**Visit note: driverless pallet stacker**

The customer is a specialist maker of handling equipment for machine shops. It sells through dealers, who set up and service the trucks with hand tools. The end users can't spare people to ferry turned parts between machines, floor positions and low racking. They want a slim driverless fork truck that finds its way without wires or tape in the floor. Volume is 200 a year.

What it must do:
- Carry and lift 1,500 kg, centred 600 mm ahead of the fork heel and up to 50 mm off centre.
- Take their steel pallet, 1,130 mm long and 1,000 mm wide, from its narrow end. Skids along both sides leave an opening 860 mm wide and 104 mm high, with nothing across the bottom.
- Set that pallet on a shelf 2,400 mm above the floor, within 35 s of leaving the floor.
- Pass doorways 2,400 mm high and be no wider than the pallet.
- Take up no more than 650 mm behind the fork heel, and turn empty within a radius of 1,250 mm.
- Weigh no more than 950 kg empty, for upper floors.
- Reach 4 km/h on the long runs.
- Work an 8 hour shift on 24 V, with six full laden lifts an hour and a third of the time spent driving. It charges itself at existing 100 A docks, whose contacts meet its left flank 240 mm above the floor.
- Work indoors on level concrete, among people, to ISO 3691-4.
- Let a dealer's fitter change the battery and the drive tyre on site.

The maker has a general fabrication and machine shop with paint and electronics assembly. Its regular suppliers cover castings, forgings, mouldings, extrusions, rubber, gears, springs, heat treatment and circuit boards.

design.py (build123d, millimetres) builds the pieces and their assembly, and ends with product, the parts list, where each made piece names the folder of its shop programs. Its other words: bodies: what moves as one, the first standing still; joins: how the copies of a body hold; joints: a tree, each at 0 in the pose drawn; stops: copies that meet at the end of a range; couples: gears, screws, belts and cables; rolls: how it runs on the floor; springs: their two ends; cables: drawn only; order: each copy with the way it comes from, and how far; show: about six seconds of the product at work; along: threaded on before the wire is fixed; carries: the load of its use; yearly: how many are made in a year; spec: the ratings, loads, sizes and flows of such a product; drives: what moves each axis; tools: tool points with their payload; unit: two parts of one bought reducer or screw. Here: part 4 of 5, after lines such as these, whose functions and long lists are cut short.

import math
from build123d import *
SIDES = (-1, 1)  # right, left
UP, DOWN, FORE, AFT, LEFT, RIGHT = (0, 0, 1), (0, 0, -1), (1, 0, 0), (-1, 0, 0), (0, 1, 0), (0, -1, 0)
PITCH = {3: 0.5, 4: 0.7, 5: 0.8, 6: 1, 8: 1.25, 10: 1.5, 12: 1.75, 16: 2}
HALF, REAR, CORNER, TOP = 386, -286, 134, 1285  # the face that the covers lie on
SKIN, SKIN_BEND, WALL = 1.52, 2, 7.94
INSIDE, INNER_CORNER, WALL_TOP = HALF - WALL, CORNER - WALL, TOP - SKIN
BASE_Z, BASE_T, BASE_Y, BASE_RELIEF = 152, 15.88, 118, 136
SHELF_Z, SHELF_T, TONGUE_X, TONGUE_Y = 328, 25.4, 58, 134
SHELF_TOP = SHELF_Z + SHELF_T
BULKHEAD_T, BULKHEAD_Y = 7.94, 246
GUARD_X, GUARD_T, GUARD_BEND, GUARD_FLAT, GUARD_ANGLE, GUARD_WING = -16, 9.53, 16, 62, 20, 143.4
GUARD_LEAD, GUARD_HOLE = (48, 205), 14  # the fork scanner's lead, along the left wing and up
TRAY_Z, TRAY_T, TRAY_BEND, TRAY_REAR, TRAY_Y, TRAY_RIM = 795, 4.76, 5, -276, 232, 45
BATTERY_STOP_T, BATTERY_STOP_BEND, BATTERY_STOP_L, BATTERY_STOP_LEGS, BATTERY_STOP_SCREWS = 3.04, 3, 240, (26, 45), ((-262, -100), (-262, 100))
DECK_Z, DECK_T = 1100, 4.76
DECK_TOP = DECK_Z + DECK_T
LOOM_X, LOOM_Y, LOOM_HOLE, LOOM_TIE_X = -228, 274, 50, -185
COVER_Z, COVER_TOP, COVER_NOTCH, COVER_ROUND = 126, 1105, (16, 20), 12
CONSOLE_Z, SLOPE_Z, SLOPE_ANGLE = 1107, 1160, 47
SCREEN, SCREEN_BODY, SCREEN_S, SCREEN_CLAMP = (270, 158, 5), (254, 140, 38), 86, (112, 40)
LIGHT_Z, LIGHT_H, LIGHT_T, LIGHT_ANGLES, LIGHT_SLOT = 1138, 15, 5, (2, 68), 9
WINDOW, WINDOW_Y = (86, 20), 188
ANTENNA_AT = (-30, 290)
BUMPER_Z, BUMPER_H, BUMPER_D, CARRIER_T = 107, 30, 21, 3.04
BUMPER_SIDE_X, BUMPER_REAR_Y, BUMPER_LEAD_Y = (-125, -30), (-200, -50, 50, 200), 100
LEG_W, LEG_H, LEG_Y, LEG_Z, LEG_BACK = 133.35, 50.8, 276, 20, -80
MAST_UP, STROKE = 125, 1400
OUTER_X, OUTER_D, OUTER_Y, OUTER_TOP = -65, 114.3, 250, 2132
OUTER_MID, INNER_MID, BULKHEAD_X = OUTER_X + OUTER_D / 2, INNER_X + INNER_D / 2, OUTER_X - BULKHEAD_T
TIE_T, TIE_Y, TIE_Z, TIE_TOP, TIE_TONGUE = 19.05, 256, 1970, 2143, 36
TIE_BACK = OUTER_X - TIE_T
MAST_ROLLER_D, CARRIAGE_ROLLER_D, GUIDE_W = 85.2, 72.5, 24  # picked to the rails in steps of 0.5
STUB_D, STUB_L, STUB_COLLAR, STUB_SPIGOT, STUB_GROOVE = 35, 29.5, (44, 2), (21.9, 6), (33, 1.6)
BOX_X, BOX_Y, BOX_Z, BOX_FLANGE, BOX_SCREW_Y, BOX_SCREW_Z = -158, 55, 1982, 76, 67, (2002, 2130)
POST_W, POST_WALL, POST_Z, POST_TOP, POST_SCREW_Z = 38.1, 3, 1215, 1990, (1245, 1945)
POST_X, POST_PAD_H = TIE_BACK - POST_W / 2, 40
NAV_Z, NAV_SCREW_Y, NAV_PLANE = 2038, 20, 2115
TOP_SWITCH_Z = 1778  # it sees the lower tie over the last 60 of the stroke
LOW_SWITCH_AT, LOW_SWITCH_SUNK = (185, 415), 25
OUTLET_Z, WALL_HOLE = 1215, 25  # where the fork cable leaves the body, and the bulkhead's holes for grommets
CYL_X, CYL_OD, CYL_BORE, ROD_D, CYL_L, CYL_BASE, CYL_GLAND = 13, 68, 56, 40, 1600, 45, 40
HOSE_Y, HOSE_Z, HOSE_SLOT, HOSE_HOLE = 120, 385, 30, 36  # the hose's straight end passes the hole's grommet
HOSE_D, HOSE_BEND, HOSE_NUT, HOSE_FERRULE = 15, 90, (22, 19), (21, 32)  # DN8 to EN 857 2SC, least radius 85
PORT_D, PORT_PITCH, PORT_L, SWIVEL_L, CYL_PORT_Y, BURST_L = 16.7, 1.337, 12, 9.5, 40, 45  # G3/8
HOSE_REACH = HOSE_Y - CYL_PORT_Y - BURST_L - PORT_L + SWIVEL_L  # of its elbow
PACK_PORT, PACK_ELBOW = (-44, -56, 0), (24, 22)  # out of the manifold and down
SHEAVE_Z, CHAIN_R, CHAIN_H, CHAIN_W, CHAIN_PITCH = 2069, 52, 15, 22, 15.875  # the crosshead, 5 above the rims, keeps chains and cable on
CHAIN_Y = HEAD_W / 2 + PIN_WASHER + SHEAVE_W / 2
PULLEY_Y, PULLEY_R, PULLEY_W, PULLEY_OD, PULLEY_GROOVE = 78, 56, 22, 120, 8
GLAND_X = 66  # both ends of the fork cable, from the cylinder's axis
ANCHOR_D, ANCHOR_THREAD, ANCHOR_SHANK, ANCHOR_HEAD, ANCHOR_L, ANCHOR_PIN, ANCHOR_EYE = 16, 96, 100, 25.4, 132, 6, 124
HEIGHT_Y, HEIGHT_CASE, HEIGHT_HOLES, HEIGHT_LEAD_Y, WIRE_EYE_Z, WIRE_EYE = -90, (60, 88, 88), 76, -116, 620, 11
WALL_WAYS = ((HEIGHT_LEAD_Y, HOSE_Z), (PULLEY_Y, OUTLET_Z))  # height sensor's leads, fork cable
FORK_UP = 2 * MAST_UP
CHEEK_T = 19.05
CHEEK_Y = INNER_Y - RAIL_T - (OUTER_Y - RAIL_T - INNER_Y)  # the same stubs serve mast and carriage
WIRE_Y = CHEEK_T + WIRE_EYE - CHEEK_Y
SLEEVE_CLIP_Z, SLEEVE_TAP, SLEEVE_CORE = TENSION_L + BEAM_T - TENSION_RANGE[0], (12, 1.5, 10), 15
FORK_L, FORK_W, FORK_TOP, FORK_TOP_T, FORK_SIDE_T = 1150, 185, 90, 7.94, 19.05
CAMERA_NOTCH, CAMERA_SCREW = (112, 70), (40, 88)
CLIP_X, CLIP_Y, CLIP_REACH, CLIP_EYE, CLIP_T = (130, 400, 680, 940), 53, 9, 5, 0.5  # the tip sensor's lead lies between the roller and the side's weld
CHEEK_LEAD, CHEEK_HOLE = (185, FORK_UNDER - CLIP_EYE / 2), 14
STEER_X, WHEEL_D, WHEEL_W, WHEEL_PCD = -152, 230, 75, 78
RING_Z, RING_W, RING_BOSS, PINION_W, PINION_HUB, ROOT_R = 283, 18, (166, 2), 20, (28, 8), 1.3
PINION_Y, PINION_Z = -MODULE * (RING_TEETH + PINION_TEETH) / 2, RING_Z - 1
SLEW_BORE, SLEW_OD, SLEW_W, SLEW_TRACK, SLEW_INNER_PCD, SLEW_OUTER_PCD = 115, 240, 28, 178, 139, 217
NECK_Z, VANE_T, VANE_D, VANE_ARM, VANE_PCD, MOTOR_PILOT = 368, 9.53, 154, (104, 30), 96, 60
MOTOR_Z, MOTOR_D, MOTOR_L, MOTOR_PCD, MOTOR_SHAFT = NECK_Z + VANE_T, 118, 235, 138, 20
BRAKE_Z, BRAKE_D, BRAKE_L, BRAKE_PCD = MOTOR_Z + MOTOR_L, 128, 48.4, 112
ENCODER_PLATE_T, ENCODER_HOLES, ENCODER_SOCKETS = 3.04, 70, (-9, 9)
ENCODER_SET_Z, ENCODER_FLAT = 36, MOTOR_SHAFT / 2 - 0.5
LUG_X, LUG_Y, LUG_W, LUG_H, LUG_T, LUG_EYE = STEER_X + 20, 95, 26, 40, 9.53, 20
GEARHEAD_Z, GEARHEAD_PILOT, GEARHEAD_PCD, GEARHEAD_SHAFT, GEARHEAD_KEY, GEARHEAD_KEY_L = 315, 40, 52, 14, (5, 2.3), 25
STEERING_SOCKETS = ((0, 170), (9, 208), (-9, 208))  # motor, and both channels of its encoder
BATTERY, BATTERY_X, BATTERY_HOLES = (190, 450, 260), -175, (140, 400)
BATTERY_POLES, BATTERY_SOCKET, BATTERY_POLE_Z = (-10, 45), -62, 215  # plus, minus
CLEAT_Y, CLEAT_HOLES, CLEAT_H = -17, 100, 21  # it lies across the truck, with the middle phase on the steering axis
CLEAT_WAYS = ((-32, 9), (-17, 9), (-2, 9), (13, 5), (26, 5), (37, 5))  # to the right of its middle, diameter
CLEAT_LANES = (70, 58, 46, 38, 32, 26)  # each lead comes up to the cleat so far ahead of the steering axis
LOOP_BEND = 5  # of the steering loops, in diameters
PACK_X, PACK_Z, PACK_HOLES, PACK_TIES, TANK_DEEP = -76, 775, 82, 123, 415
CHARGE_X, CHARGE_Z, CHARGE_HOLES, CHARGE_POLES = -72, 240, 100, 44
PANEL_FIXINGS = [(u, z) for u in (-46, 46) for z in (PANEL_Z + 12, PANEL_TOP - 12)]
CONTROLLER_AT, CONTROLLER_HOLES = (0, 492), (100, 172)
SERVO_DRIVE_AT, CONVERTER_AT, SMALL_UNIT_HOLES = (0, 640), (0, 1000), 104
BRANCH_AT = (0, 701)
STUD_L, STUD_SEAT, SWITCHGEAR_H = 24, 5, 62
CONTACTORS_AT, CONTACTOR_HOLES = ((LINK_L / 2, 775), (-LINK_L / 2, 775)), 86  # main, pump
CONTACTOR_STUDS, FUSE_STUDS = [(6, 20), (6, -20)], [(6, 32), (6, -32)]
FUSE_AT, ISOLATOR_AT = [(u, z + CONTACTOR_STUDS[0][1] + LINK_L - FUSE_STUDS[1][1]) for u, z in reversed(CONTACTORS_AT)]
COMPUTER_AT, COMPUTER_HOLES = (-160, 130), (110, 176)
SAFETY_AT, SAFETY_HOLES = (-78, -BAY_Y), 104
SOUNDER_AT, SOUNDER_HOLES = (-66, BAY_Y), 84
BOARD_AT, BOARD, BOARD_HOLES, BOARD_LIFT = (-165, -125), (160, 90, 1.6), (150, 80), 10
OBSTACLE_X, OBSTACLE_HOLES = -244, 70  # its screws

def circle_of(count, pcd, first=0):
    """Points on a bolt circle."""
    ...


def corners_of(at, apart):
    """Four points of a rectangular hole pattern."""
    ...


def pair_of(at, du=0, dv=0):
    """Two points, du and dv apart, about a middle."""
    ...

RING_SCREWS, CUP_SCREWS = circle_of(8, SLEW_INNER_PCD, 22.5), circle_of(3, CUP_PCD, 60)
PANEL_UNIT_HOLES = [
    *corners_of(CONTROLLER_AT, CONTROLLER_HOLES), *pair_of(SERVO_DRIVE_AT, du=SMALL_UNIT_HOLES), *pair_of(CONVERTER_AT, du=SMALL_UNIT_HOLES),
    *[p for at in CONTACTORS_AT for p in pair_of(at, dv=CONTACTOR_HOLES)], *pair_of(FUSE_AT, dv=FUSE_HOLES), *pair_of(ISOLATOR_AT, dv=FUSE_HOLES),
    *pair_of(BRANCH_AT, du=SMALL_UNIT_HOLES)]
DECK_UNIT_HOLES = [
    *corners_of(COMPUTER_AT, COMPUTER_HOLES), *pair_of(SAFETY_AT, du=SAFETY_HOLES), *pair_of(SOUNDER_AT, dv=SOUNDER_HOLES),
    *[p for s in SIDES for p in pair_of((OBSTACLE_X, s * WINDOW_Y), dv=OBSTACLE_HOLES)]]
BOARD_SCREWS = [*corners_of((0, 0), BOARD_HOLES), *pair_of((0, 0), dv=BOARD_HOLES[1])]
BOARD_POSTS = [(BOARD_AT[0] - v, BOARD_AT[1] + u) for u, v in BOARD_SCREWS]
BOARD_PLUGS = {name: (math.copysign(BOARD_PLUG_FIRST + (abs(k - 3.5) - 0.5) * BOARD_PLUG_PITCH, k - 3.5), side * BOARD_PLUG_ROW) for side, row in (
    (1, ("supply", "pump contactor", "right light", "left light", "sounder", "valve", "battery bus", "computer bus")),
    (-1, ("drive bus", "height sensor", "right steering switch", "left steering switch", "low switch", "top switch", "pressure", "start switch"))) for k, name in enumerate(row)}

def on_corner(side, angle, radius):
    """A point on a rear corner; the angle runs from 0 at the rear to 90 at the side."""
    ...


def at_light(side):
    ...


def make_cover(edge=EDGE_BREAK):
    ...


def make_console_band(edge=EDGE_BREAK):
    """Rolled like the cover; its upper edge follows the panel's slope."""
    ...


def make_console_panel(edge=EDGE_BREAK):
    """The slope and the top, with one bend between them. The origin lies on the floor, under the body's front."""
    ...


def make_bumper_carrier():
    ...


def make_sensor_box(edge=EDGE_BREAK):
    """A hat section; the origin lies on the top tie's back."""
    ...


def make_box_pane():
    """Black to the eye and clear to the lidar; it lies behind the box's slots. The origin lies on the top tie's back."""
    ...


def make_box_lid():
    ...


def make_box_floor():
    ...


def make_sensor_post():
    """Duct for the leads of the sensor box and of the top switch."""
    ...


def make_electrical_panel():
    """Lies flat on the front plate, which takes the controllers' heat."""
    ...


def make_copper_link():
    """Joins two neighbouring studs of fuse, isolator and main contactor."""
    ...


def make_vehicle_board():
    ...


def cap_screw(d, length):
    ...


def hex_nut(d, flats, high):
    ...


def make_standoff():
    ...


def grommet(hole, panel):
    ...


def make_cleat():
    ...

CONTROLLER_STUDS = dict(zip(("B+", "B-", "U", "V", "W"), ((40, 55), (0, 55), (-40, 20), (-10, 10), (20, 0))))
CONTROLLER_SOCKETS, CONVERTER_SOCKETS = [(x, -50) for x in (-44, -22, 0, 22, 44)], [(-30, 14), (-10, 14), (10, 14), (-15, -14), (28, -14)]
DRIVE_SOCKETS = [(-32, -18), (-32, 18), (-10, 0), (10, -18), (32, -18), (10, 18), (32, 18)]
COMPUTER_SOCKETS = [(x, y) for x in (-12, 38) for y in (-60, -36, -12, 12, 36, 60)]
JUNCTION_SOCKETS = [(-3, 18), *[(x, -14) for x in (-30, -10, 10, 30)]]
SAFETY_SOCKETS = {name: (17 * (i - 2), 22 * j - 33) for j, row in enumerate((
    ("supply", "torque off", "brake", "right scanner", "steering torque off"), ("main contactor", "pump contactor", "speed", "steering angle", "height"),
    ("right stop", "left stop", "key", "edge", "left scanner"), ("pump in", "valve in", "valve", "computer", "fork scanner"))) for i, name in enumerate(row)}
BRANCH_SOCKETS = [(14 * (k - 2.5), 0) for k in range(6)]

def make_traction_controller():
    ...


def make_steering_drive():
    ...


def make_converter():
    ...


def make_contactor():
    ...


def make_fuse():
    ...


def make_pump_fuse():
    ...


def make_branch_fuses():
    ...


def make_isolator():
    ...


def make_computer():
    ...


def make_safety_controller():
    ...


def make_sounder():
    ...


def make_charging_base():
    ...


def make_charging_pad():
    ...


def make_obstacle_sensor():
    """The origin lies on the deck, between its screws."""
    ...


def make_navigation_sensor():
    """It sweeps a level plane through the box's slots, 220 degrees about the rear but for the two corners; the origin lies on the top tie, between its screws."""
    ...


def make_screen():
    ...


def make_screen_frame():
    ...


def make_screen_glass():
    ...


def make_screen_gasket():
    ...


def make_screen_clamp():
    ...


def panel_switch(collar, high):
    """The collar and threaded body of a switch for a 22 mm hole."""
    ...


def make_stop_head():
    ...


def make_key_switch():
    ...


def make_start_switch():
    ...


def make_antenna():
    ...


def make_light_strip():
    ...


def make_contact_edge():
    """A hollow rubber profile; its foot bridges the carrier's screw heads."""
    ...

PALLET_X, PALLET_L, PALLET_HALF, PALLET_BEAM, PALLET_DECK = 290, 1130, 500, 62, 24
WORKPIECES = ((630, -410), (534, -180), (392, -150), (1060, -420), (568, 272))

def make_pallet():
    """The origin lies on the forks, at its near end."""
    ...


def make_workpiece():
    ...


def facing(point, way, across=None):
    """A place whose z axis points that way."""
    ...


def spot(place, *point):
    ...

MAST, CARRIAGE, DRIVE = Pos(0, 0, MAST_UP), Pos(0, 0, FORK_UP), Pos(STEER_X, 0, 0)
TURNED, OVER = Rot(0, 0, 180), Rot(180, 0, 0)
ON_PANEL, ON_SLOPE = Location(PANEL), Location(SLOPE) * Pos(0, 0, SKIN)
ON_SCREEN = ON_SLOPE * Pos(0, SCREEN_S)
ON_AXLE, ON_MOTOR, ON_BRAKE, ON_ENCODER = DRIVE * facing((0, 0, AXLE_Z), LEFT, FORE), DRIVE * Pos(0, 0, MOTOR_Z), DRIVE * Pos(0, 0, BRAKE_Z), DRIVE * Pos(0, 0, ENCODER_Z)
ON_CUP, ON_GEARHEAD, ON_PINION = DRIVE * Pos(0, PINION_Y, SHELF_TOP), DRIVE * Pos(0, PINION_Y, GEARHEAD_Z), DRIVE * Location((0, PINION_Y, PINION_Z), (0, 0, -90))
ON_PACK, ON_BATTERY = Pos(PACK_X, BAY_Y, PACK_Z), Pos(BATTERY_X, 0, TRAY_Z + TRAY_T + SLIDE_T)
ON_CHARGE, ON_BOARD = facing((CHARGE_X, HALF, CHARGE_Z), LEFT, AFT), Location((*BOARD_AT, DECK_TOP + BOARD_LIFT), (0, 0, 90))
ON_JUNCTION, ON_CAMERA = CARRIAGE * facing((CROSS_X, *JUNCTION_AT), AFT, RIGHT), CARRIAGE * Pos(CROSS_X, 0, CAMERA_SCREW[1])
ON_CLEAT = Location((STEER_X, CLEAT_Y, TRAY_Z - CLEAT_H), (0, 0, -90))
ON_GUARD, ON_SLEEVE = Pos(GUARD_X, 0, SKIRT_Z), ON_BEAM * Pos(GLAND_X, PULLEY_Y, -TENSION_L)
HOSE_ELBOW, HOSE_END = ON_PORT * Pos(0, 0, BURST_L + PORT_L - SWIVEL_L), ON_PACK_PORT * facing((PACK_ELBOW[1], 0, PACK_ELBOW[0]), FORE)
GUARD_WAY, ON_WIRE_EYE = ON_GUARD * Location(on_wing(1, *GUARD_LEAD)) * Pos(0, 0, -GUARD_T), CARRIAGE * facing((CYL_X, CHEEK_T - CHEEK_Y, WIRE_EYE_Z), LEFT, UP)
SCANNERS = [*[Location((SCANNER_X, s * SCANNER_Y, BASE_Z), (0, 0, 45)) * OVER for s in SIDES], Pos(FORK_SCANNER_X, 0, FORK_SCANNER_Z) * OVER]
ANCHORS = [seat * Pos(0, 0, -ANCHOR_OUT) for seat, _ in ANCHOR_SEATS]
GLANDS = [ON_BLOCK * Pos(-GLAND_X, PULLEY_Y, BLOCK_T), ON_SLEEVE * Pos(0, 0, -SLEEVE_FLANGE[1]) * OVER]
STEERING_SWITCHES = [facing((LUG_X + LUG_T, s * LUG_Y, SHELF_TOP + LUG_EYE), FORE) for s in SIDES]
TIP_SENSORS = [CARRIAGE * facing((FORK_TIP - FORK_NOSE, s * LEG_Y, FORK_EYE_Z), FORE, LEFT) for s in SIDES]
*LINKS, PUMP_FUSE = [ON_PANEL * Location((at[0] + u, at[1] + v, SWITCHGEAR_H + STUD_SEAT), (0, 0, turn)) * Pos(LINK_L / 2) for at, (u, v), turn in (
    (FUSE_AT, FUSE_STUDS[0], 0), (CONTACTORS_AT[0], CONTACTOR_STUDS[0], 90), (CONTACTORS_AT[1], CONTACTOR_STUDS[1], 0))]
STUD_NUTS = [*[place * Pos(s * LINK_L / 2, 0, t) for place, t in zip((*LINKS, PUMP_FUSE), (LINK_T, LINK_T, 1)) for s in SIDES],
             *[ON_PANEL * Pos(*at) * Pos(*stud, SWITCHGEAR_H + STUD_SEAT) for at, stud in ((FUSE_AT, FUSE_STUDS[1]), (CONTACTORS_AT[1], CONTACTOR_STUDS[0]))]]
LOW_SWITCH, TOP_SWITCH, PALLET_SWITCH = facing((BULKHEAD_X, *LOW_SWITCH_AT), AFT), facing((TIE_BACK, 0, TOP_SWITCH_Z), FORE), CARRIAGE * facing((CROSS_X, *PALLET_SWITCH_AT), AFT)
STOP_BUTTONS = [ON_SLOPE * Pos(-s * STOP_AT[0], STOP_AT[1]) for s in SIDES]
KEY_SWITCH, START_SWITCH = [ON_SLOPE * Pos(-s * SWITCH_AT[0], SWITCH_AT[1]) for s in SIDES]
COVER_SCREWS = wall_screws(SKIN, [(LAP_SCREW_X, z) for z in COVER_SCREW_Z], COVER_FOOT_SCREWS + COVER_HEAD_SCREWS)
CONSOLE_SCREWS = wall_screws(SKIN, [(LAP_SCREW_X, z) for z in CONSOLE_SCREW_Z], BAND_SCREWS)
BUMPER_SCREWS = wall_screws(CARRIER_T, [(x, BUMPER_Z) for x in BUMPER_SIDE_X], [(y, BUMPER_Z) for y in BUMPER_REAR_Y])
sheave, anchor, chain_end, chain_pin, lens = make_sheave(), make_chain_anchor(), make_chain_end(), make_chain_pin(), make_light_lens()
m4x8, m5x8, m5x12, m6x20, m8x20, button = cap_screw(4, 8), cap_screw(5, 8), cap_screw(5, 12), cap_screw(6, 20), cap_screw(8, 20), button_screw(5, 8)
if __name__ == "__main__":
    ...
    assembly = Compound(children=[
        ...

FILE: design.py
        *[Location((x, y, TRAY_Z - BATTERY_STOP_T)) * OVER * cap_screw(6, 10) for x, y in BATTERY_STOP_SCREWS],  # Battery stop screw
        ON_CLEAT * make_cleat(),  # Cable cleat-1
        *[ON_CLEAT * Pos(x, y) * OVER * cap_screw(4, 25) for x, y in pair_of((0, 0), du=CLEAT_HOLES)],  # Cleat screw
        ON_CHARGE * make_charging_base(),  # Charging base-1
        *[ON_CHARGE * Pos(x, y) * make_charging_pad() for x, y in pair_of((0, 0), dv=CHARGE_POLES)],  # Charging pad
        *[ON_CHARGE * Pos(x, y, -10) * OVER * hex_nut(8, 13, 6.8) for x, y in pair_of((0, 0), dv=CHARGE_POLES)],  # Charging nut
        *[ON_CHARGE * Pos(x, y, 6) * m5x12 for x, y in pair_of((0, 0), dv=CHARGE_HOLES)],  # Charging screw
        ON_PANEL * make_electrical_panel(),  # Electrical panel-1
        *[ON_PANEL * Pos(u, z) * m5x12 for u, z in PANEL_FIXINGS],  # Panel screw
        ON_PANEL * Pos(*CONTROLLER_AT) * make_traction_controller(),  # Traction controller-1
        ON_PANEL * Pos(*SERVO_DRIVE_AT) * make_steering_drive(),  # Steering drive-1
        ON_PANEL * Pos(*CONVERTER_AT) * make_converter(),  # Converter-1
        *[ON_PANEL * Pos(*at) * make_contactor() for at in CONTACTORS_AT],  # Contactor
        ON_PANEL * Pos(*FUSE_AT) * make_fuse(),  # Main fuse-1

        ON_PANEL * Pos(*BRANCH_AT) * make_branch_fuses(),  # Branch fuses-1
        ON_PANEL * Pos(*ISOLATOR_AT) * make_isolator(),  # Isolator-1
        *[ON_PANEL * Pos(u, z, 3) * m5x8 for u, z in PANEL_UNIT_HOLES],  # Panel unit screw
        *[place * make_copper_link() for place in LINKS],  # Copper link
        PUMP_FUSE * make_pump_fuse(),  # Pump fuse-1
        *[place * hex_nut(8, 13, 6.8) for place in STUD_NUTS],  # Stud nut
        Location((*COMPUTER_AT, DECK_TOP)) * make_computer(),  # Computer-1
        Location((*SAFETY_AT, DECK_TOP)) * make_safety_controller(),  # Safety controller-1
        Location((*SOUNDER_AT, DECK_TOP)) * make_sounder(),  # Sounder-1
        *[Location((OBSTACLE_X, s * WINDOW_Y, DECK_TOP)) * make_obstacle_sensor() for s in SIDES],  # Obstacle sensor
        *[Location((x, y, DECK_TOP + 3)) * m4x8 for x, y in DECK_UNIT_HOLES],  # Deck unit screw
        *[Location((x, y, DECK_TOP)) * make_standoff() for x, y in BOARD_POSTS],  # Board standoff
        ON_BOARD * make_vehicle_board(),  # Vehicle board-1
        *[ON_BOARD * Pos(x, y, BOARD[2]) * cap_screw(3, 6) for x, y in BOARD_SCREWS],  # Board screw
        *[Location((LOOM_X, s * LOOM_Y, DECK_Z)) * grommet(LOOM_HOLE, DECK_T) for s in SIDES],  # Grommet
        facing((REAR, BUMPER_LEAD_Y, BUMPER_Z), FORE) * grommet(10, WALL),  # Small grommet-1
        *[Location((LOOM_X, s * LOOM_Y, SHELF_Z)) * grommet(LOOM_HOLE, SHELF_T) for s in SIDES],  # Shelf grommet
        *[facing((OUTER_X, y, z), AFT) * grommet(WALL_HOLE, BULKHEAD_T) for y, z in WALL_WAYS],  # Wall grommet
        facing((OUTER_X, HOSE_Y, HOSE_Z), AFT) * grommet(HOSE_HOLE, BULKHEAD_T),  # Hose grommet-1

        Location((POST_X, 0, POST_Z)) * make_sensor_post(),  # Sensor post-1
        *[facing((TIE_BACK - POST_WALL, 0, z), AFT) * cap_screw(6, 12) for z in POST_SCREW_Z],  # Post screw
        Location((TIE_BACK, 0, NAV_Z)) * make_navigation_sensor(),  # Navigation sensor-1
        *[facing((TIE_BACK - 3, s * NAV_SCREW_Y, NAV_Z), AFT) * m5x12 for s in SIDES],  # Navigation screw
        Location((TIE_BACK, 0, BOX_Z)) * make_sensor_box(),  # Sensor box-1
        Location((TIE_BACK, 0, TIE_TOP - SKIN)) * make_box_lid(),  # Box lid-1
        Location((TIE_BACK, 0, BOX_Z)) * make_box_floor(),  # Box floor-1
        Location((TIE_BACK, 0, NAV_PLANE)) * make_box_pane(),  # Box pane-1
        *[facing((TIE_BACK - SKIN, s * BOX_SCREW_Y, z), AFT) * button for s in SIDES for z in BOX_SCREW_Z],  # Box screw
        Location((0, 0, CONSOLE_Z)) * make_console_band(),  # Console band-1
        Location((0, 0, 0)) * make_console_panel(),  # Console panel-1
        *[place * button for place in CONSOLE_SCREWS],  # Console screw
        ON_SCREEN * make_screen(),  # Touch screen-1
        ON_SCREEN * make_screen_frame(),  # Screen frame-1
        ON_SCREEN * make_screen_glass(),  # Screen glass-1
        ON_SCREEN * make_screen_gasket(),  # Screen gasket-1
        *[ON_SCREEN * Rot(0, 0, a) * make_screen_clamp() for a in (0, 180)],  # Screen clamp
        *[ON_SCREEN * Pos(x, y, -SCREEN_BODY[2] - 2) * OVER * m4x8 for x, y in corners_of((0, 0), [2 * v for v in SCREEN_CLAMP])],  # Screen screw
        *[place * panel_switch(46, 9) for place in STOP_BUTTONS],  # Stop button
        *[place * make_stop_head() for place in STOP_BUTTONS],  # Stop button head
        KEY_SWITCH * make_key_switch(),  # Key switch-1
        START_SWITCH * make_start_switch(),  # Start switch-1
        *[place * Pos(0, 0, -SKIN) * OVER * hex_nut(22, 26, 4) for place in (*STOP_BUTTONS, KEY_SWITCH, START_SWITCH)],  # Switch nut
        Location((*ANTENNA_AT, TOP)) * make_antenna(),  # Antenna-1
        Location((*ANTENNA_AT, WALL_TOP)) * OVER * hex_nut(12, 17, 4),  # Antenna nut-1
        *[at_light(s) * lens for s in SIDES],  # Light lens
        *[at_light(s) * make_light_strip() for s in SIDES],  # Light strip
        Location((0, 0, BUMPER_Z)) * make_bumper_carrier(),  # Bumper carrier-1
        *[place * button for place in BUMPER_SCREWS],  # Bumper screw
        Location((0, 0, BUMPER_Z)) * make_contact_edge(),  # Contact edge-1
        Location((0, 0, COVER_Z)) * make_cover(),  # Cover-1
        *[place * button for place in COVER_SCREWS],  # Cover screw

        CARRIAGE * Pos(PALLET_X, 0, FORK_TOP) * make_pallet(),  # Pallet-1
        *[CARRIAGE * Pos(x, y, FORK_TOP + PALLET_BEAM + PALLET_DECK) * make_workpiece() for x, y in WORKPIECES],  # Workpiece
    ])



def rounded(body, bend, corners):
    """The points and directions of a run on one body, with its corners bent round."""
    points = [Vector(p) for p in corners]
    ways = [(b - a).normalized() for a, b in zip(points, points[1:])]
    stops = [(points[0], ways[0])]
    for corner, before, after in zip(points[1:], ways, ways[1:]):
        reach = bend * math.tan(math.radians(before.get_angle(after)) / 2)
        stops += [(corner - before * reach, before), (corner + after * reach, after)]
    stops.append((points[-1], ways[-1]))
    stops = [stop for stop, last in zip(stops, [None, *stops]) if last is None or (stop[0] - last[0]).length > 1]
    return [[body, [round(v, 2) for v in p], [round(v, 4) for v in way]] for p, way in stops]


def flexing(d, finish, *runs):
    """A cable that is fixed along runs (body, corners, and the bend's radius on a wheel) and hangs free between them."""
    return {"d": d, "finish": finish, "through": [stop for body, corners, *bend in runs for stop in rounded(body, bend[0] if bend else 3.3 * d, corners)]}


def lead(d, finish, *corners, body="chassis"):
    return flexing(d, finish, (body, corners))


def level(point, z):
    return point[0], point[1], z


def behind(point, x):
    return x, point[1], point[2]


def on_panel(at, tops, height):
    return [spot(ON_PANEL, at[0] + u, at[1] + v, height) for u, v in tops]


def lane(side, k, z):
    """One of the places in the loom that rises through shelf and deck."""
    x, y = [*circle_of(12, 34, 15), *circle_of(5, 16)][k]
    return LOOM_X + x, side * (LOOM_Y + y), z


def rise(side, k, start, top):
    return lane(side, k, start), lane(side, k, top)


def across(k):
    """One of the places in the loom that crosses the deck from left to right."""
    x, z = -161 + 7 * (k % 5), 1168 + 8 * (k // 5)
    return (x, 225, z), (x, 30, z)


def drop(socket, z):
    return level(socket, z), socket


def from_left(k, z, way, socket):
    """Up the left loom from z, across the deck, past the mast if need be, and down into a socket."""
    x, _, top = across(way)[0]
    return *rise(1, k, z, top), *across(way), *([(x, -OUTER_Y, top)] if socket[1] < -OUTER_Y else []), *drop(socket, top)


def from_panel(terminal, k, top, socket):
    return terminal, behind(terminal, -110), *rise(-1, k, terminal[2], top), *drop(socket, top)


def bridge(start, end, x):
    """Between two terminals of the panel."""
    return start, behind(start, x), behind(end, x), end


def off_stud(stud, way, socket):
    """From a lug on a stud of the panel, up or down, into a socket."""
    x, y, z = stud
    return (x + 4, y, z + 4 * way), (x + 4, y, z + 25 * way), behind(socket, x + 4), socket


def from_console(place, depth):
    return spot(place, 0, 0, -depth), spot(place, 0, 0, -depth - 22)


def over_wheel(radius, y):
    z = SHEAVE_Z + MAST_UP
    return "lift", [(CYL_X - radius, y, z), (CYL_X - radius, y, z + radius), (CYL_X + radius, y, z + radius), (CYL_X + radius, y, z)], radius


def by_cleat(k, aft, right=0, down=0):
    """A point so far from the middle of one of the cleat's ways."""
    return spot(ON_CLEAT, CLEAT_WAYS[k][0] + right, -aft, CLEAT_H / 2 - down)


def through_cleat(k, right, *before):
    """Along a lane under the tray, from so far to the right, and aft through the cleat."""
    return *[by_cleat(k, -CLEAT_LANES[k], *at) for at in (*before, (right,), ())], by_cleat(k, 12)


RED, BLUE, GREY, ORANGE, PLAIN = "red plastic", "blue plastic", "grey plastic", "orange plastic", "black rubber"
B_PLUS, B_MINUS, *PHASES = on_panel(CONTROLLER_AT, CONTROLLER_STUDS.values(), 60 + STUD_L)
ENCODER_IN, BUS_OUT, BUS_IN, TORQUE_OFF, CONTROLLER_KEY = on_panel(CONTROLLER_AT, CONTROLLER_SOCKETS, 66)
SERVO_MOTOR, SERVO_ENCODER, SERVO_BUS, SERVO_MINUS, SERVO_PLUS, SERVO_TORQUE_OFF, SERVO_KEY = on_panel(SERVO_DRIVE_AT, DRIVE_SOCKETS, 42)
*LOGIC_OUT, LOGIC_MINUS, LOGIC_PLUS = on_panel(CONVERTER_AT, CONVERTER_SOCKETS, 42)
(MAIN_IN, MAIN_OUT), (PUMP_OUT, _) = [on_panel(at, CONTACTOR_STUDS, SWITCHGEAR_H + STUD_L) for at in CONTACTORS_AT]
(MAIN_COIL,), (PUMP_COIL,) = [on_panel(at, [(-14, 0)], SWITCHGEAR_H + 6) for at in CONTACTORS_AT]
_, FUSE_IN = on_panel(FUSE_AT, FUSE_STUDS, SWITCHGEAR_H + STUD_L)
(PLUS, MINUS), (CHARGE_PLUS, CHARGE_MINUS) = [[spot(ON_BATTERY, x, s * (BATTERY[1] / 2 + 8), BATTERY_POLE_Z) for x in BATTERY_POLES] for s in SIDES]
LOGIC_FEED, SERVO_FUSED, SERVO_FEED, *KEY_FUSED, LOGIC_FUSED = on_panel(BRANCH_AT, BRANCH_SOCKETS, 36)
PUMP_PLUS, PUMP_MINUS = [spot(ON_PACK, -20, s * 24, 261) for s in SIDES]
PAD_MINUS, PAD_PLUS = [spot(ON_CHARGE, x, y, -22) for x, y in pair_of((0, 0), dv=CHARGE_POLES)]
COMPUTER = [(COMPUTER_AT[0] + x, COMPUTER_AT[1] + y, DECK_TOP + 48) for x, y in COMPUTER_SOCKETS]
SAFETY = {name: (SAFETY_AT[0] + x, SAFETY_AT[1] + y, DECK_TOP + 62) for name, (x, y) in SAFETY_SOCKETS.items()}
PLUG = {name: spot(ON_BOARD, x, y, BOARD[2] + 7) for name, (x, y) in BOARD_PLUGS.items()}
FORK_IN, *FORK_PORTS = [spot(ON_JUNCTION, u, v, 44) for u, v in JUNCTION_SOCKETS]
POLE_Z, OVER_BATTERY, CLEAT_Z, FORK_LEAD_Z = PLUS[2], DECK_Z - 16, TRAY_Z - CLEAT_H / 2, CHEEK_LEAD[1] + FORK_UP
CHAIN_TOP = ANCHOR_EYE + 3 * CHAIN_PITCH + CHAIN_H / 2


def steering_switch_lead(side):
    start = spot(STEERING_SWITCHES[side > 0], 0, 0, 30)
    return start, behind(start, BULKHEAD_X - 4), (BULKHEAD_X - 4, side * LUG_Y, 425), (-90, side * 235, 425)


def scanner_lead(k, z):
    start = spot(SCANNERS[k], 0, 0, -BASE_T - 4)
    return start, level(start, z)


def height_lead(side, x):
    y = HEIGHT_LEAD_Y + side * 6
    return (CYL_X - HEIGHT_CASE[0] / 2 - 6, y, HOSE_Z), (x, y, HOSE_Z), (x, -222 - side * 6, HOSE_Z)


def phase_lead(k, stud):
    """Its loop hangs behind the brake: 250 long from cleat to terminal, where 212 would reach."""
    x, y = -154 - 15 * k, 25 * (1 - k)
    return flexing(9, ORANGE, ("chassis", [stud, behind(stud, x), (x, -250, 640), (x, -250, CLEAT_Z), (x, 6 * k - 200, CLEAT_Z), *through_cleat(k, 140 - 21 * k)]),
                   ("steering", [spot(ON_MOTOR, u, y, z) for u, z in ((-105, 290), (-86, 246), (-86, 221))], 9 * LOOP_BEND))


def thin_loop(k, d, feed, end):
    """A lead of brake or encoder passes under the phases to the cleat, and swings out to the right behind it."""
    return flexing(d, GREY if k > 3 else PLAIN, ("chassis", [*feed, *through_cleat(k, 40, (125, CLEAT_Z - feed[-1][2]))]),
                   ("chassis", [by_cleat(k, *at) for at in ((30,), (52,), (70, 24, 14))], d * LOOP_BEND), ("steering", end, d * LOOP_BEND))


def encoder_lead(k):
    return [spot(ON_ENCODER, ENCODER_SOCKETS[k], y, 16) for y in (-56, -41)]


def servo_lead(k, y):
    start = spot(ON_GEARHEAD, STEERING_SOCKETS[k][0], -42, STEERING_SOCKETS[k][1])
    return start, (start[0], y, start[2])


def tip_lead(side, port, x):
    start, y = FORK_PORTS[port], side * LEG_Y - CLIP_Y - CLIP_REACH
    end = spot(TIP_SENSORS[side > 0], 0, 0, -38)
    return lead(4, PLAIN, start, behind(start, x), (x, start[1], FORK_LEAD_Z), (CHEEK_LEAD[0], side * (CHEEK_Y - CHEEK_T - 16), FORK_LEAD_Z), (CHEEK_LEAD[0], y, FORK_LEAD_Z),
                (end[0] - 150, y, FORK_LEAD_Z), behind(end, end[0] - 40), end, body="carriage")


# Supply rails
#   25.6 V, 300 A: battery, fuse, isolator and main contactor (70 mm2 and copper links) to the traction controller (120 A, 350 A peak; phases 25 mm2)
#   25.6 V, 150 A: a fuse behind the main contactor, and the pump contactor, to the pump (130 A, 35 mm2); it returns by the battery's left minus pole
#   25.6 V, 30 A: a branch fuse behind the main contactor to the steering drive (36 A peak, 6 mm2)
#   25.6 V, 5 A: a branch fuse behind the isolator to the key inputs of both drives. These keep their logic and encoders alive in a stop,
#     and precharge their capacitors; the main contactor closes only once both report full voltage
#   24 V, 10 A: the converter, on a 15 A branch fuse behind the isolator (2.5 mm2), to the safety controller, the computer and the vehicle board, which makes its own 5 V and 3.3 V
#   charging, 100 A: side contacts to the battery's charging switch (25 mm2)
# Traction controller: motor phases and absolute encoder through the cleat and the steering loop. Steering drive: its motor and absolute encoder.
# Safety controller: reads both stop buttons, key switch, three scanners, contact edge, the mirror contacts of both contactors, and the safe channels of speed, steering angle
#   and fork height. It switches the main contactor, torque-off of both drives and the brake's two coils (0.6 A each); its relay contacts lie in the leads of pump contactor
#   and lowering valve. It picks the scanners' fields by speed and steering angle, and stops the truck above these speeds:
#     1.25 m/s body first, steered under 10 degrees, fork tops under 400
#     0.3 m/s forks first or steered further; the fork scanner sees under the load from a fork top of 260
#     0.15 m/s with the fork tops over 400, where the drive's ramps are 0.15 m/s2; below that they are 0.5 laden and 1 empty
#   It shuts the valve when the forks don't sink while it is open, so the chains can't be paid out slack.
#   A stop drops one brake circuit at once (0.16 g empty, where 0.28 g would rear the truck) and the second 1 s later; together they give 13% of the laden weight.
# Vehicle board: MOSFET outputs for pump contactor, lowering valve, lights and sounder; inputs for steering, mast and start switches and pressure; CAN to drives, battery and height sensor.
# Computer: screen, antenna, navigation and obstacle sensors, and over the mast pulley the fork box with camera, pallet switch and tip sensors. There is no fan.
cables = [
    *[flexing(CHAIN_H, "steel", ("chassis", [spot(ANCHORS[k], 0, 0, CHAIN_TOP + z) for z in (0, 10)]), over_wheel(CHAIN_R, s * CHAIN_Y),
              ("carriage", [spot(ANCHORS[k + 2], 0, 0, CHAIN_TOP + z) for z in (10, 0)])) for k, s in enumerate(SIDES)],
    flexing(1.2, "steel", ("chassis", [(CYL_X, WIRE_Y, SHELF_TOP + HEIGHT_CASE[2] + z) for z in (16, 26)]), ("carriage", [spot(ON_WIRE_EYE, z, 0, WIRE_EYE) for z in (-18, -8)])),  # draw wire
    flexing(HOSE_D, PLAIN, ("chassis", [spot(HOSE_ELBOW, HOSE_REACH - HOSE_NUT[1] + HOSE_FERRULE[1], 0, HOSE_REACH), (-170, HOSE_Y, HOSE_Z),
                                        *[spot(HOSE_END, 0, 0, HOSE_NUT[1] + HOSE_FERRULE[1] + z) for z in (70, 0)]], HOSE_BEND)),

    # power
    lead(15, RED, PLUS, (PLUS[0], FUSE_IN[1], POLE_Z), behind(FUSE_IN, PLUS[0]), FUSE_IN),
    lead(15, RED, *bridge(MAIN_OUT, B_PLUS, -155)),
    lead(15, BLUE, MINUS, (MINUS[0], -325, POLE_Z), (-200, -340, 950), (-200, -340, 680), behind(B_MINUS, -200), B_MINUS),
    lead(12, RED, PUMP_OUT, behind(PUMP_OUT, -157), (-157, -262, 865), (-157, -262, OVER_BATTERY), (-110, -150, OVER_BATTERY), *drop(PUMP_PLUS, OVER_BATTERY)),
    lead(12, BLUE, level(CHARGE_MINUS, POLE_Z + 12), (CHARGE_MINUS[0], 262, OVER_BATTERY), *drop(PUMP_MINUS, OVER_BATTERY)),
    lead(9, RED, PAD_PLUS, (CHARGE_X, 300, PAD_PLUS[2]), *rise(1, 5, PAD_PLUS[2], 900), (CHARGE_PLUS[0], 275, 960), (CHARGE_PLUS[0], 275, POLE_Z), CHARGE_PLUS),
    lead(9, BLUE, PAD_MINUS, (CHARGE_X, 280, PAD_MINUS[2]), *rise(1, 10, PAD_MINUS[2], 900), (-150, 268, 950), (CHARGE_MINUS[0], 268, POLE_Z), CHARGE_MINUS),
    *[phase_lead(k, stud) for k, stud in enumerate(PHASES)],
    lead(5, RED, *off_stud(MAIN_OUT, -1, SERVO_FEED)),
    lead(5, RED, *bridge(SERVO_FUSED, SERVO_PLUS, -105)),
    lead(5, BLUE, *off_stud(B_MINUS, 1, SERVO_MINUS)),
    lead(4, RED, *[(MAIN_IN[0] + 3, MAIN_IN[1] + dy, MAIN_IN[2]) for dy in (4, 24)], (-120, -312, 765), behind(LOGIC_FEED, -120), LOGIC_FEED),
    lead(4, RED, LOGIC_FUSED, behind(LOGIC_FUSED, -74), *[(-74, 2.5 - INSIDE, z) for z in (LOGIC_FUSED[2] + 18, LOGIC_PLUS[2])], behind(LOGIC_PLUS, -74), LOGIC_PLUS),
    lead(4, BLUE, *[(MINUS[0], MINUS[1] + 2, z) for z in (POLE_Z - 12, LOGIC_MINUS[2])], behind(LOGIC_MINUS, -100), LOGIC_MINUS),
    lead(3, RED, *bridge(KEY_FUSED[1], SERVO_KEY, -72)),
    lead(3, RED, KEY_FUSED[0], behind(KEY_FUSED[0], -86), *[(-86, 7 - INSIDE, z) for z in (670, 470)], behind(CONTROLLER_KEY, -100), CONTROLLER_KEY),
    lead(5, GREY, LOGIC_OUT[0], behind(LOGIC_OUT[0], -85), *rise(-1, 0, 1050, 1145), *drop(PLUG["supply"], 1145)),
    lead(5, GREY, LOGIC_OUT[1], behind(LOGIC_OUT[1], -85), *rise(-1, 1, 1059, 1184), (-192, -170, 1184), (-192, 150, 1184), *drop(COMPUTER[5], 1184)),
    lead(5, GREY, LOGIC_OUT[2], behind(LOGIC_OUT[2], -85), *rise(-1, 2, 1068, 1184), *drop(SAFETY["supply"], 1184)),

    # drives
    thin_loop(4, 5, [ENCODER_IN, behind(ENCODER_IN, -126), (-126, -238, 480), (-126, -238, 750)], encoder_lead(0)),
    thin_loop(5, 5, [*reversed(drop(SAFETY["speed"], 1196)), *rise(-1, 15, 1196, 750)], encoder_lead(1)),
    thin_loop(3, 4, [*reversed(drop(SAFETY["brake"], 1190)), *rise(-1, 10, 1190, 730)], [spot(ON_BRAKE, -r, -r, z) for r, z in ((70, 47), (62, 30), (49.7, 30))]),
    *[lead(d, colour, *servo_lead(k, y), (-112, y, end[2]), behind(end, -100), end) for k, (d, colour, y, end) in enumerate(((7, ORANGE, -238, SERVO_MOTOR), (5, GREY, -222, SERVO_ENCODER)))],
    lead(4, GREY, *servo_lead(2, -220), *rise(-1, 7, 540, 1186), *drop(SAFETY["steering angle"], 1186)),
    lead(4, GREY, BUS_OUT, behind(BUS_OUT, -115), (-115, -292, 480), (-115, -292, 570), behind(SERVO_BUS, -100), SERVO_BUS),
    lead(4, GREY, *from_panel(BUS_IN, 3, 1152, PLUG["drive bus"])),
    lead(4, PLAIN, *from_panel(TORQUE_OFF, 4, 1181, SAFETY["torque off"])),
    lead(4, PLAIN, *from_panel(SERVO_TORQUE_OFF, 13, 1194, SAFETY["steering torque off"])),
    lead(5, PLAIN, *from_panel(MAIN_COIL, 12, 1184, SAFETY["main contactor"])),
    lead(5, PLAIN, *from_panel(PUMP_COIL, 11, 1189, SAFETY["pump contactor"])),
    lead(4, PLAIN, *reversed(drop(SAFETY["pump in"], 1182)), (-150, -230, 1182), (-185, -185, 1150), *drop(PLUG["pump contactor"], 1140)),

    # sensors and valve in the body
    lead(4, PLAIN, *steering_switch_lead(-1), *rise(-1, 9, 425, 1158), *drop(PLUG["right steering switch"], 1158)),
    lead(4, PLAIN, *steering_switch_lead(1), *from_left(9, 425, 4, PLUG["left steering switch"])),
    lead(5, GREY, *height_lead(-1, -96), *rise(-1, 8, HOSE_Z, 1164), *drop(PLUG["height sensor"], 1164)),
    lead(5, GREY, *height_lead(1, -104), *rise(-1, 16, HOSE_Z + 10, 1201), *drop(SAFETY["height"], 1201)),
    lead(4, PLAIN, spot(LOW_SWITCH, 0, 0, 25), spot(LOW_SWITCH, 0, 0, 60), *from_left(8, LOW_SWITCH_AT[1], 3, PLUG["low switch"])),
    lead(5, PLAIN, *scanner_lead(0, 215), *rise(-1, 14, 270, 1199), *drop(SAFETY["right scanner"], 1199)),
    lead(5, PLAIN, *scanner_lead(1, 215), *from_left(4, 270, 13, SAFETY["left scanner"])),
    lead(5, PLAIN, *scanner_lead(2, 275), *[spot(GUARD_WAY, 0, 0, z) for z in (GUARD_T + 28, -22)], (-90, 170, GUARD_LEAD[1]), *from_left(7, 250, 18, SAFETY["fork scanner"])),
    lead(4, PLAIN, *[(x, BUMPER_LEAD_Y, BUMPER_Z) for x in (REAR - CARRIER_T - 3.5, -260)], (-260, BUMPER_LEAD_Y, 195), *from_left(6, 240, 14, SAFETY["edge"])),
    lead(4, PLAIN, spot(ON_PACK, -120, -26, 19), spot(ON_PACK, -120, -26, 50), *from_left(12, PACK_Z + 120, 17, SAFETY["valve"])),
    lead(4, PLAIN, *reversed(drop(SAFETY["valve in"], 1212)), (-120, -235, 1212), (-175, -135, 1162), *drop(PLUG["valve"], 1162)),
    lead(4, PLAIN, spot(ON_PACK, -112, 26, 11), spot(ON_PACK, -112, 26, 50), *from_left(3, PACK_Z + 145, 9, PLUG["pressure"])),
    lead(4, GREY, spot(ON_BATTERY, BATTERY_SOCKET, BATTERY[1] / 2 + 8, BATTERY_POLE_Z), *from_left(15, POLE_Z, 1, PLUG["battery bus"])),

    # deck and console
    lead(4, GREY, *reversed(drop(COMPUTER[0], 1170)), *drop(PLUG["computer bus"], 1170)),
    lead(5, GREY, *reversed(drop(COMPUTER[8], 1204)), (-138, 90, 1204), (-138, -200, 1204), *drop(SAFETY["computer"], 1204)),
    lead(5, GREY, *from_console(ON_SCREEN, SCREEN_BODY[2]), *drop(COMPUTER[1], spot(ON_SCREEN, 0, 0, -60)[2])),
    *[lead(4, PLAIN, *from_console(place, 40), *via, *drop(socket, spot(place, 0, 0, -62)[2])) for place, via, socket in (
        (STOP_BUTTONS[0], [], SAFETY["right stop"]), (STOP_BUTTONS[1], [(-152, 0, 1196), (-130, -262, 1196)], SAFETY["left stop"]),
        (KEY_SWITCH, [(-115, -275, 1199)], SAFETY["key"]), (START_SWITCH, [(-146, 0, 1199)], PLUG["start switch"]))],
    lead(3, PLAIN, (*ANTENNA_AT, TOP - 12), (*ANTENNA_AT, 1235), (-100, 280, 1235), *drop(COMPUTER[11], 1235)),
    lead(3, GREY, *[(*on_corner(-1, 55, r), LIGHT_Z) for r in (CORNER - 4, 90)], (-180, -220, LIGHT_Z), *drop(PLUG["right light"], LIGHT_Z)),
    lead(3, GREY, *[(*on_corner(1, 55, r), LIGHT_Z) for r in (CORNER - 4, 90)], *across(0), *drop(PLUG["left light"], across(0)[0][2])),
    lead(4, PLAIN, *reversed(drop((SOUNDER_AT[0] - 10, SOUNDER_AT[1], DECK_TOP + 68), 1190)), *across(7), *drop(PLUG["sounder"], across(7)[0][2])),
    lead(4, GREY, *reversed(drop((OBSTACLE_X - 20, WINDOW_Y, LIGHT_Z + 17), 1170)), *drop(COMPUTER[4], 1170)),
    lead(4, GREY, *reversed(drop((OBSTACLE_X - 20, -WINDOW_Y, LIGHT_Z + 17), 1170)), (-185, -150, 1178), (-185, 60, 1178), *drop(COMPUTER[2], 1178)),

    # mast and forks; the fork cable hangs in a slack loop under its tensioner
    lead(6, GREY, *[(TIE_BACK - 28, y, z) for y, z in ((0, NAV_Z + 4), (0, NAV_Z - 16), (9.5, POST_TOP), (9.5, 1190))], *drop(COMPUTER[6], 1190)),
    lead(4, PLAIN, spot(TOP_SWITCH, 0, 0, -15), *[(TIE_BACK - 29, y, z) for y, z in ((0, TOP_SWITCH_Z), (-9, 1650), (-9, 1160))], *drop(PLUG["top switch"], 1160)),
    flexing(7, PLAIN, ("chassis", [*reversed(drop(COMPUTER[7], OUTLET_Z)), (CYL_X - GLAND_X, PULLEY_Y, OUTLET_Z), spot(GLANDS[0], 0, 0, 30)]), over_wheel(PULLEY_R, PULLEY_Y),
            ("tensioner", [spot(ON_SLEEVE, 0, 0, SLEEVE_CLIP_Z + 20), spot(GLANDS[1], 0, 0, 30)]), ("carriage", [(128, FORK_IN[1], FORK_IN[2] - 28), behind(FORK_IN, 128), FORK_IN])),
    tip_lead(1, 0, 150), tip_lead(-1, 1, 138),
    lead(5, PLAIN, *bridge(FORK_PORTS[2], spot(ON_CAMERA, -22, 20, CAMERA_NOTCH[1] - CAMERA_SCREW[1] - 19), 155), body="carriage"),
    lead(4, PLAIN, *bridge(FORK_PORTS[3], spot(PALLET_SWITCH, 0, 0, 22), 155), body="carriage"),
]

# The product

BLACK, ZINC = "black paint", "zinc steel"
S235, S355, DC01 = "mild steel S235", "structural steel S355", "steel DC01"


def copies(name, last, first=1):
    return [f"{name}-{k}" for k in range(first, last + 1)]


def made(material, finish, *names):
    return {name: {"folder": name.lower().replace(" ", "_"), "material": material, "finish": finish} for name in names}


def unit(sold_as, material, finish, grams, *threads, **more):
    return {"bought": sold_as, "material": material, "finish": finish, "grams": grams, **({"threads": [t for some in threads for t in some]} if threads else {}), **more}


def standard(sold_as, *names):
    return {name: {"bought": sold_as} for name in names}


def thread(d, starts, way, length, pitch=None, male=False):
    return [{"male": male, "d": d, "pitch": pitch or PITCH[d], "from": list(p), "to": list(Vector(p) + Vector(way) * length)} for p in starts]


def at_z(points, z):
    return [(x, y, z) for x, y in points]


def barrel_thread(d, sunk):
    return thread(d, [(0, 0, 0)], DOWN, sunk, 1, male=True)


def port_thread(start, way, length, male=False):
    return thread(PORT_D, [start], way, length, PORT_PITCH, male)


def stud_threads(studs):
    return thread(8, at_z(studs, SWITCHGEAR_H + STUD_SEAT), UP, STUD_L - STUD_SEAT, male=True)


def put(names, way, travel):
    return {"put": [names] if isinstance(names, str) else names, "from": list(way), "travel": travel}


def put_via(names, *moves):
    return {"put": [names] if isinstance(names, str) else names, "path": [list(m) for m in moves]}


def group(name, first, *steps):
    return {"group": name, "steps": [{"put": [first] if isinstance(first, str) else first}, *steps]}


def all_round(name, places, per_side):
    """Screws go in from the right, the left and the rear."""
    return [put(copies(name, per_side), RIGHT, 30), put(copies(name, 2 * per_side, per_side + 1), LEFT, 30), put(copies(name, len(places), 2 * per_side + 1), AFT, 30)]


def hinge(name, on, place, **more):
    return {"name": name, "type": "hinge", "on": on, "moves": name, "at": list(place.position), "axis": list(place.z_axis.direction), **more}


def joined(how, *pairs):
    return [[a, b, how] for a, b in pairs]


GEARBOX = "helical bevel wheel gearbox 21.9:1, upright motor, oil bath, for a 230 wheel"
TRACTION_MOTOR = "traction motor 24 V 2.5 kW 120 A, 7.1 N m, 3350 rpm, permanent magnet, two shaft ends"
STEERING_MOTOR = "servo motor 24 V 200 W 0.64 N m with two-channel absolute safety encoder and planetary gearbox 50:1, 60 frame"

SLEWING = "bolted crossed roller bearing 115 x 240 x 28, sealed, outer ring tapped, static 135 kN"
BRAKE = "dual-circuit spring-applied brake 2 x 8 N m with hand release, 24 V 2 x 15 W, bore 20, 128 x 48.4"
ENCODER = "hollow shaft absolute encoder 58, bore 20, 13 bit for commutation and a safe sine-cosine channel, PL d"
CYLINDER = "single-acting hydraulic lift cylinder 56/40 x 1400, G3/8, 210 bar, sintered breather on the rod side"
PACK = "hydraulic power pack 24 V 2.2 kW, 7.7 l/min, relief 180 bar, proportional lowering valve, pressure transmitter, 5 l tank"
CASTOR = "sprung swivel castor 75 x 44 polyurethane, 149 high, 150 N/mm over 8 mm, 300 kg on its stop"
SCREEN_UNIT = "touch screen 10.1 inch, 24 V 8 W"
STOP_UNIT = "stop button 22 mm, latching mushroom head, 2 NC"
CHARGING = "charging contact plate, two poles, 100 A"
LOAD_ROLLER = "load roller 85 x 110, Vulkollan 95 Shore A on steel, bore 52, 1200 kg"
ROLLER_UNIT = "ball bearing 6304-2RS 20 x 52 x 15"
DRIVE_WHEEL = "drive wheel 230 x 75, polyurethane 93 Shore A on cast iron, 1000 kg"
MAST_ROLLER, CARRIAGE_ROLLER = [f"mast roller bearing {STUB_D} x {d} x {GUIDE_W}, full complement, sealed, static 35 kN" for d in (MAST_ROLLER_D, CARRIAGE_ROLLER_D)]
SHEAVE_UNIT = "ball bearing 6305-2RS 25 x 62 x 17"
SWITCH_THREAD = thread(22, [(0, 0, 0)], DOWN, 16, 1, male=True)

pieces = {
    **made(S355, BLACK, "Leg", "Knee", "Drive shelf", "Stop lug", "Outer rail", "Top tie", "Right inner rail", "Left inner rail", "Rail flange", "Front flange", "Crosshead", "Lower tie", "Roller stub",
           "Cross plate", "Carriage cheek", "Chain beam", "Fork top", "Fork side", "Fork nose", "Anchor block", "Anchor ledge", "Cylinder cap", "Sheave head"),
    **made(S235, BLACK, "Base plate", "Skirt", "Right side plate", "Left side plate", "Right front plate", "Left front plate", "Bulkhead", "Wheel guard", "Battery tray",
           "Top deck", "Cover rail", "Post pad", "Sensor post", "Bumper carrier", "Foot guard", "Scanner shelf", "Battery stop"),
    **made(DC01, BLACK, "Console band", "Console panel", "Sensor box", "Box lid", "Box floor"),
    **made(DC01, "#2470dc paint", "Cover"),
    **made(S235, ZINC, "Steering vane", "Encoder plate", "Electrical panel"),
    **made("galvanised steel DX51D", ZINC, "Castor shim"),
    **made("steel C45", "blackened steel", "Sheave", "Ring gear", "Steering pinion", "Roller axle"),
    **made("alloy steel 42CrMo4", "blackened steel", "Sheave pin"),
    "Chain anchor": {"folder": "chain_anchor", "material": "alloy steel 42CrMo4", "finish": "blackened steel", "threads": thread(ANCHOR_D, [(0, 0, 0)], UP, ANCHOR_THREAD, male=True)},
    **made("aluminium 6061-T6", "aluminium", "Motor cup", "Tension sleeve"),
    **made("spring steel", "oiled spring steel", "Tension spring"),
    **made("copper", "tin", "Copper link"),
    **made("acetal (POM)", "white plastic", "Thrust pad", "Cable pulley", "Battery slide"),
    **made("acrylic", "#ff4a3a plastic", "Light lens"),
    **made("acrylic", "black plastic", "Box pane"),
    **made("FR4", "green", "Vehicle board"),

    "Roller core": unit(LOAD_ROLLER, "steel", "steel", 1400),
    "Roller tyre": unit(LOAD_ROLLER, "polyurethane", "black plastic", 325),
    "Roller bearing inner ring": unit(ROLLER_UNIT, "bearing steel", "steel", 65),
    "Roller bearing outer ring": unit(ROLLER_UNIT, "bearing steel", "steel", 80),
    "Roller shim": unit("shim ring DIN 988 20 x 28 x 1", "steel", "steel", 2.4),
    "Axle pin": unit("slotted spring pin ISO 8752 4 x 40, heavy duty, 11.24 kN", "spring steel", "oiled spring steel", 2.4),
    "Castor plate": unit(CASTOR, "steel", BLACK, 1400),
    "Castor fork": unit(CASTOR, "steel", BLACK, 480),
    "Castor wheel": unit(CASTOR, "polyurethane on steel", "black plastic", 700),
    "Gearbox case": unit(GEARBOX, "cast iron", "dark grey paint", 19000, thread(8, at_z(RING_SCREWS, RING_Z), DOWN, 18), thread(6, at_z(circle_of(6, VANE_PCD), NECK_Z), DOWN, 16)),
    "Gearbox input": unit(GEARBOX, "hardened steel", "steel", 650),
    "Gearbox layshaft": unit(GEARBOX, "hardened steel", "steel", 1560),
    "Gearbox output": unit(GEARBOX, "hardened steel", "steel", 2470, thread(10, at_z(circle_of(5, WHEEL_PCD), 30), UP, 12)),
    "Gearbox seal": unit(GEARBOX, "rubber NBR", "black rubber", 15),
    "Gearbox bearing": unit(GEARBOX, "bearing steel", "steel", 170),
    "Wheel rim": unit(DRIVE_WHEEL, "cast iron", "dark grey paint", 4600),
    "Wheel tyre": unit(DRIVE_WHEEL, "polyurethane", "black plastic", 1200),
    "Steering bearing inner ring": unit(SLEWING, "bearing steel", "ground steel", 3000),
    "Steering bearing outer ring": unit(SLEWING, "bearing steel", "ground steel", 3900, thread(10, at_z(circle_of(6, SLEW_OUTER_PCD), SLEW_W), DOWN, SLEW_W)),
    "Traction stator": unit(TRACTION_MOTOR, "aluminium, copper and steel", "dark grey paint", 13500, thread(6, at_z(circle_of(3, BRAKE_PCD, 90), MOTOR_L), DOWN, 12)),
    "Traction rotor": unit(TRACTION_MOTOR, "steel and magnets", "steel", 5800),
    "Motor key": unit("parallel key DIN6885 A 6 x 6 x 14, steel C45", "steel C45", "bright steel", 3.6),
    "Brake body": unit(BRAKE, "steel", ZINC, 2500),
    "Brake disc": unit(BRAKE, "steel hub, aluminium disc with linings", "black linings", 255),
    "Encoder": unit(ENCODER, "aluminium", "aluminium", 190),
    "Encoder hub": unit(ENCODER, "stainless steel", "steel", 110, thread(4, [(17, 0, ENCODER_SET_Z)], AFT, 7)),
    "Gearhead case": unit(STEERING_MOTOR, "steel", "steel", 900, thread(5, at_z(circle_of(4, GEARHEAD_PCD, 45), 0), UP, 12)),
    "Gearhead output": unit(STEERING_MOTOR, "steel", "steel", 350, thread(5, [(0, 0, PINION_Z + 0.5 - GEARHEAD_Z)], UP, 13.5)),
    "Steering stator": unit(STEERING_MOTOR, "aluminium, copper and steel", BLACK, 1100),
    "Steering rotor": unit(STEERING_MOTOR, "steel and magnets", "steel", 450),
    "Pinion key": unit("parallel key DIN6885 A 5 x 5 x 25, steel C45", "steel C45", "bright steel", 4.7),
    "Pinion washer": unit("large washer 5.5 x 20 x 1.5", "steel", ZINC, 3.4),
    "Cylinder barrel": unit(CYLINDER, "honed steel tube", BLACK, 16100, thread(10, [(0, 0, 1 - SHELF_T)], UP, 22), port_thread((0, CYL_PORT_Y, HOSE_Z - SHELF_TOP), RIGHT, PORT_L + 2)),
    "Cylinder rod": unit(CYLINDER, "steel, hard chromed", "chrome", 16800),
    "Foot washer": unit("large washer 10.5 x 36 x 3", "steel", ZINC, 22),
    "Burst valve": unit("hose burst valve in a straight body, 2 x G3/8, 350 bar", "steel", ZINC, 190, port_thread((0, 0, 0), DOWN, PORT_L, True), port_thread((0, 0, BURST_L), UP, PORT_L, True)),
    "Pack elbow": unit("adjustable elbow with lock nut, 2 x G3/8, 350 bar", "steel", ZINC, 130, port_thread((0, 0, 0), DOWN, PORT_L, True),
                       port_thread((PACK_ELBOW[1] + SWIVEL_L, 0, PACK_ELBOW[0]), AFT, PORT_L, True)),
    "Hose elbow": unit("crimped hose end DN8, 90 degrees, G3/8 swivel nut, 350 bar", "steel", ZINC, 125, port_thread((0, 0, 0), UP, SWIVEL_L)),
    "Hose end": unit("crimped hose end DN8, straight, G3/8 swivel nut, 350 bar", "steel", ZINC, 98, port_thread((0, 0, 0), UP, SWIVEL_L)),
    "Pump and manifold": unit(PACK, "aluminium and steel", "aluminium", 5500, thread(10, [(-WALL - PACK_X, s * PACK_HOLES / 2, 0) for s in SIDES], AFT, 20), port_thread(PACK_PORT, LEFT, PORT_L + 2)),
    "Pump motor": unit(PACK, "steel and copper", BLACK, 11500),
    "Oil tank": unit(PACK, "steel, with its oil", "grey paint", 7500, thread(6, at_z(pair_of((0, 0), du=PACK_TIES), -30), DOWN, 15)),
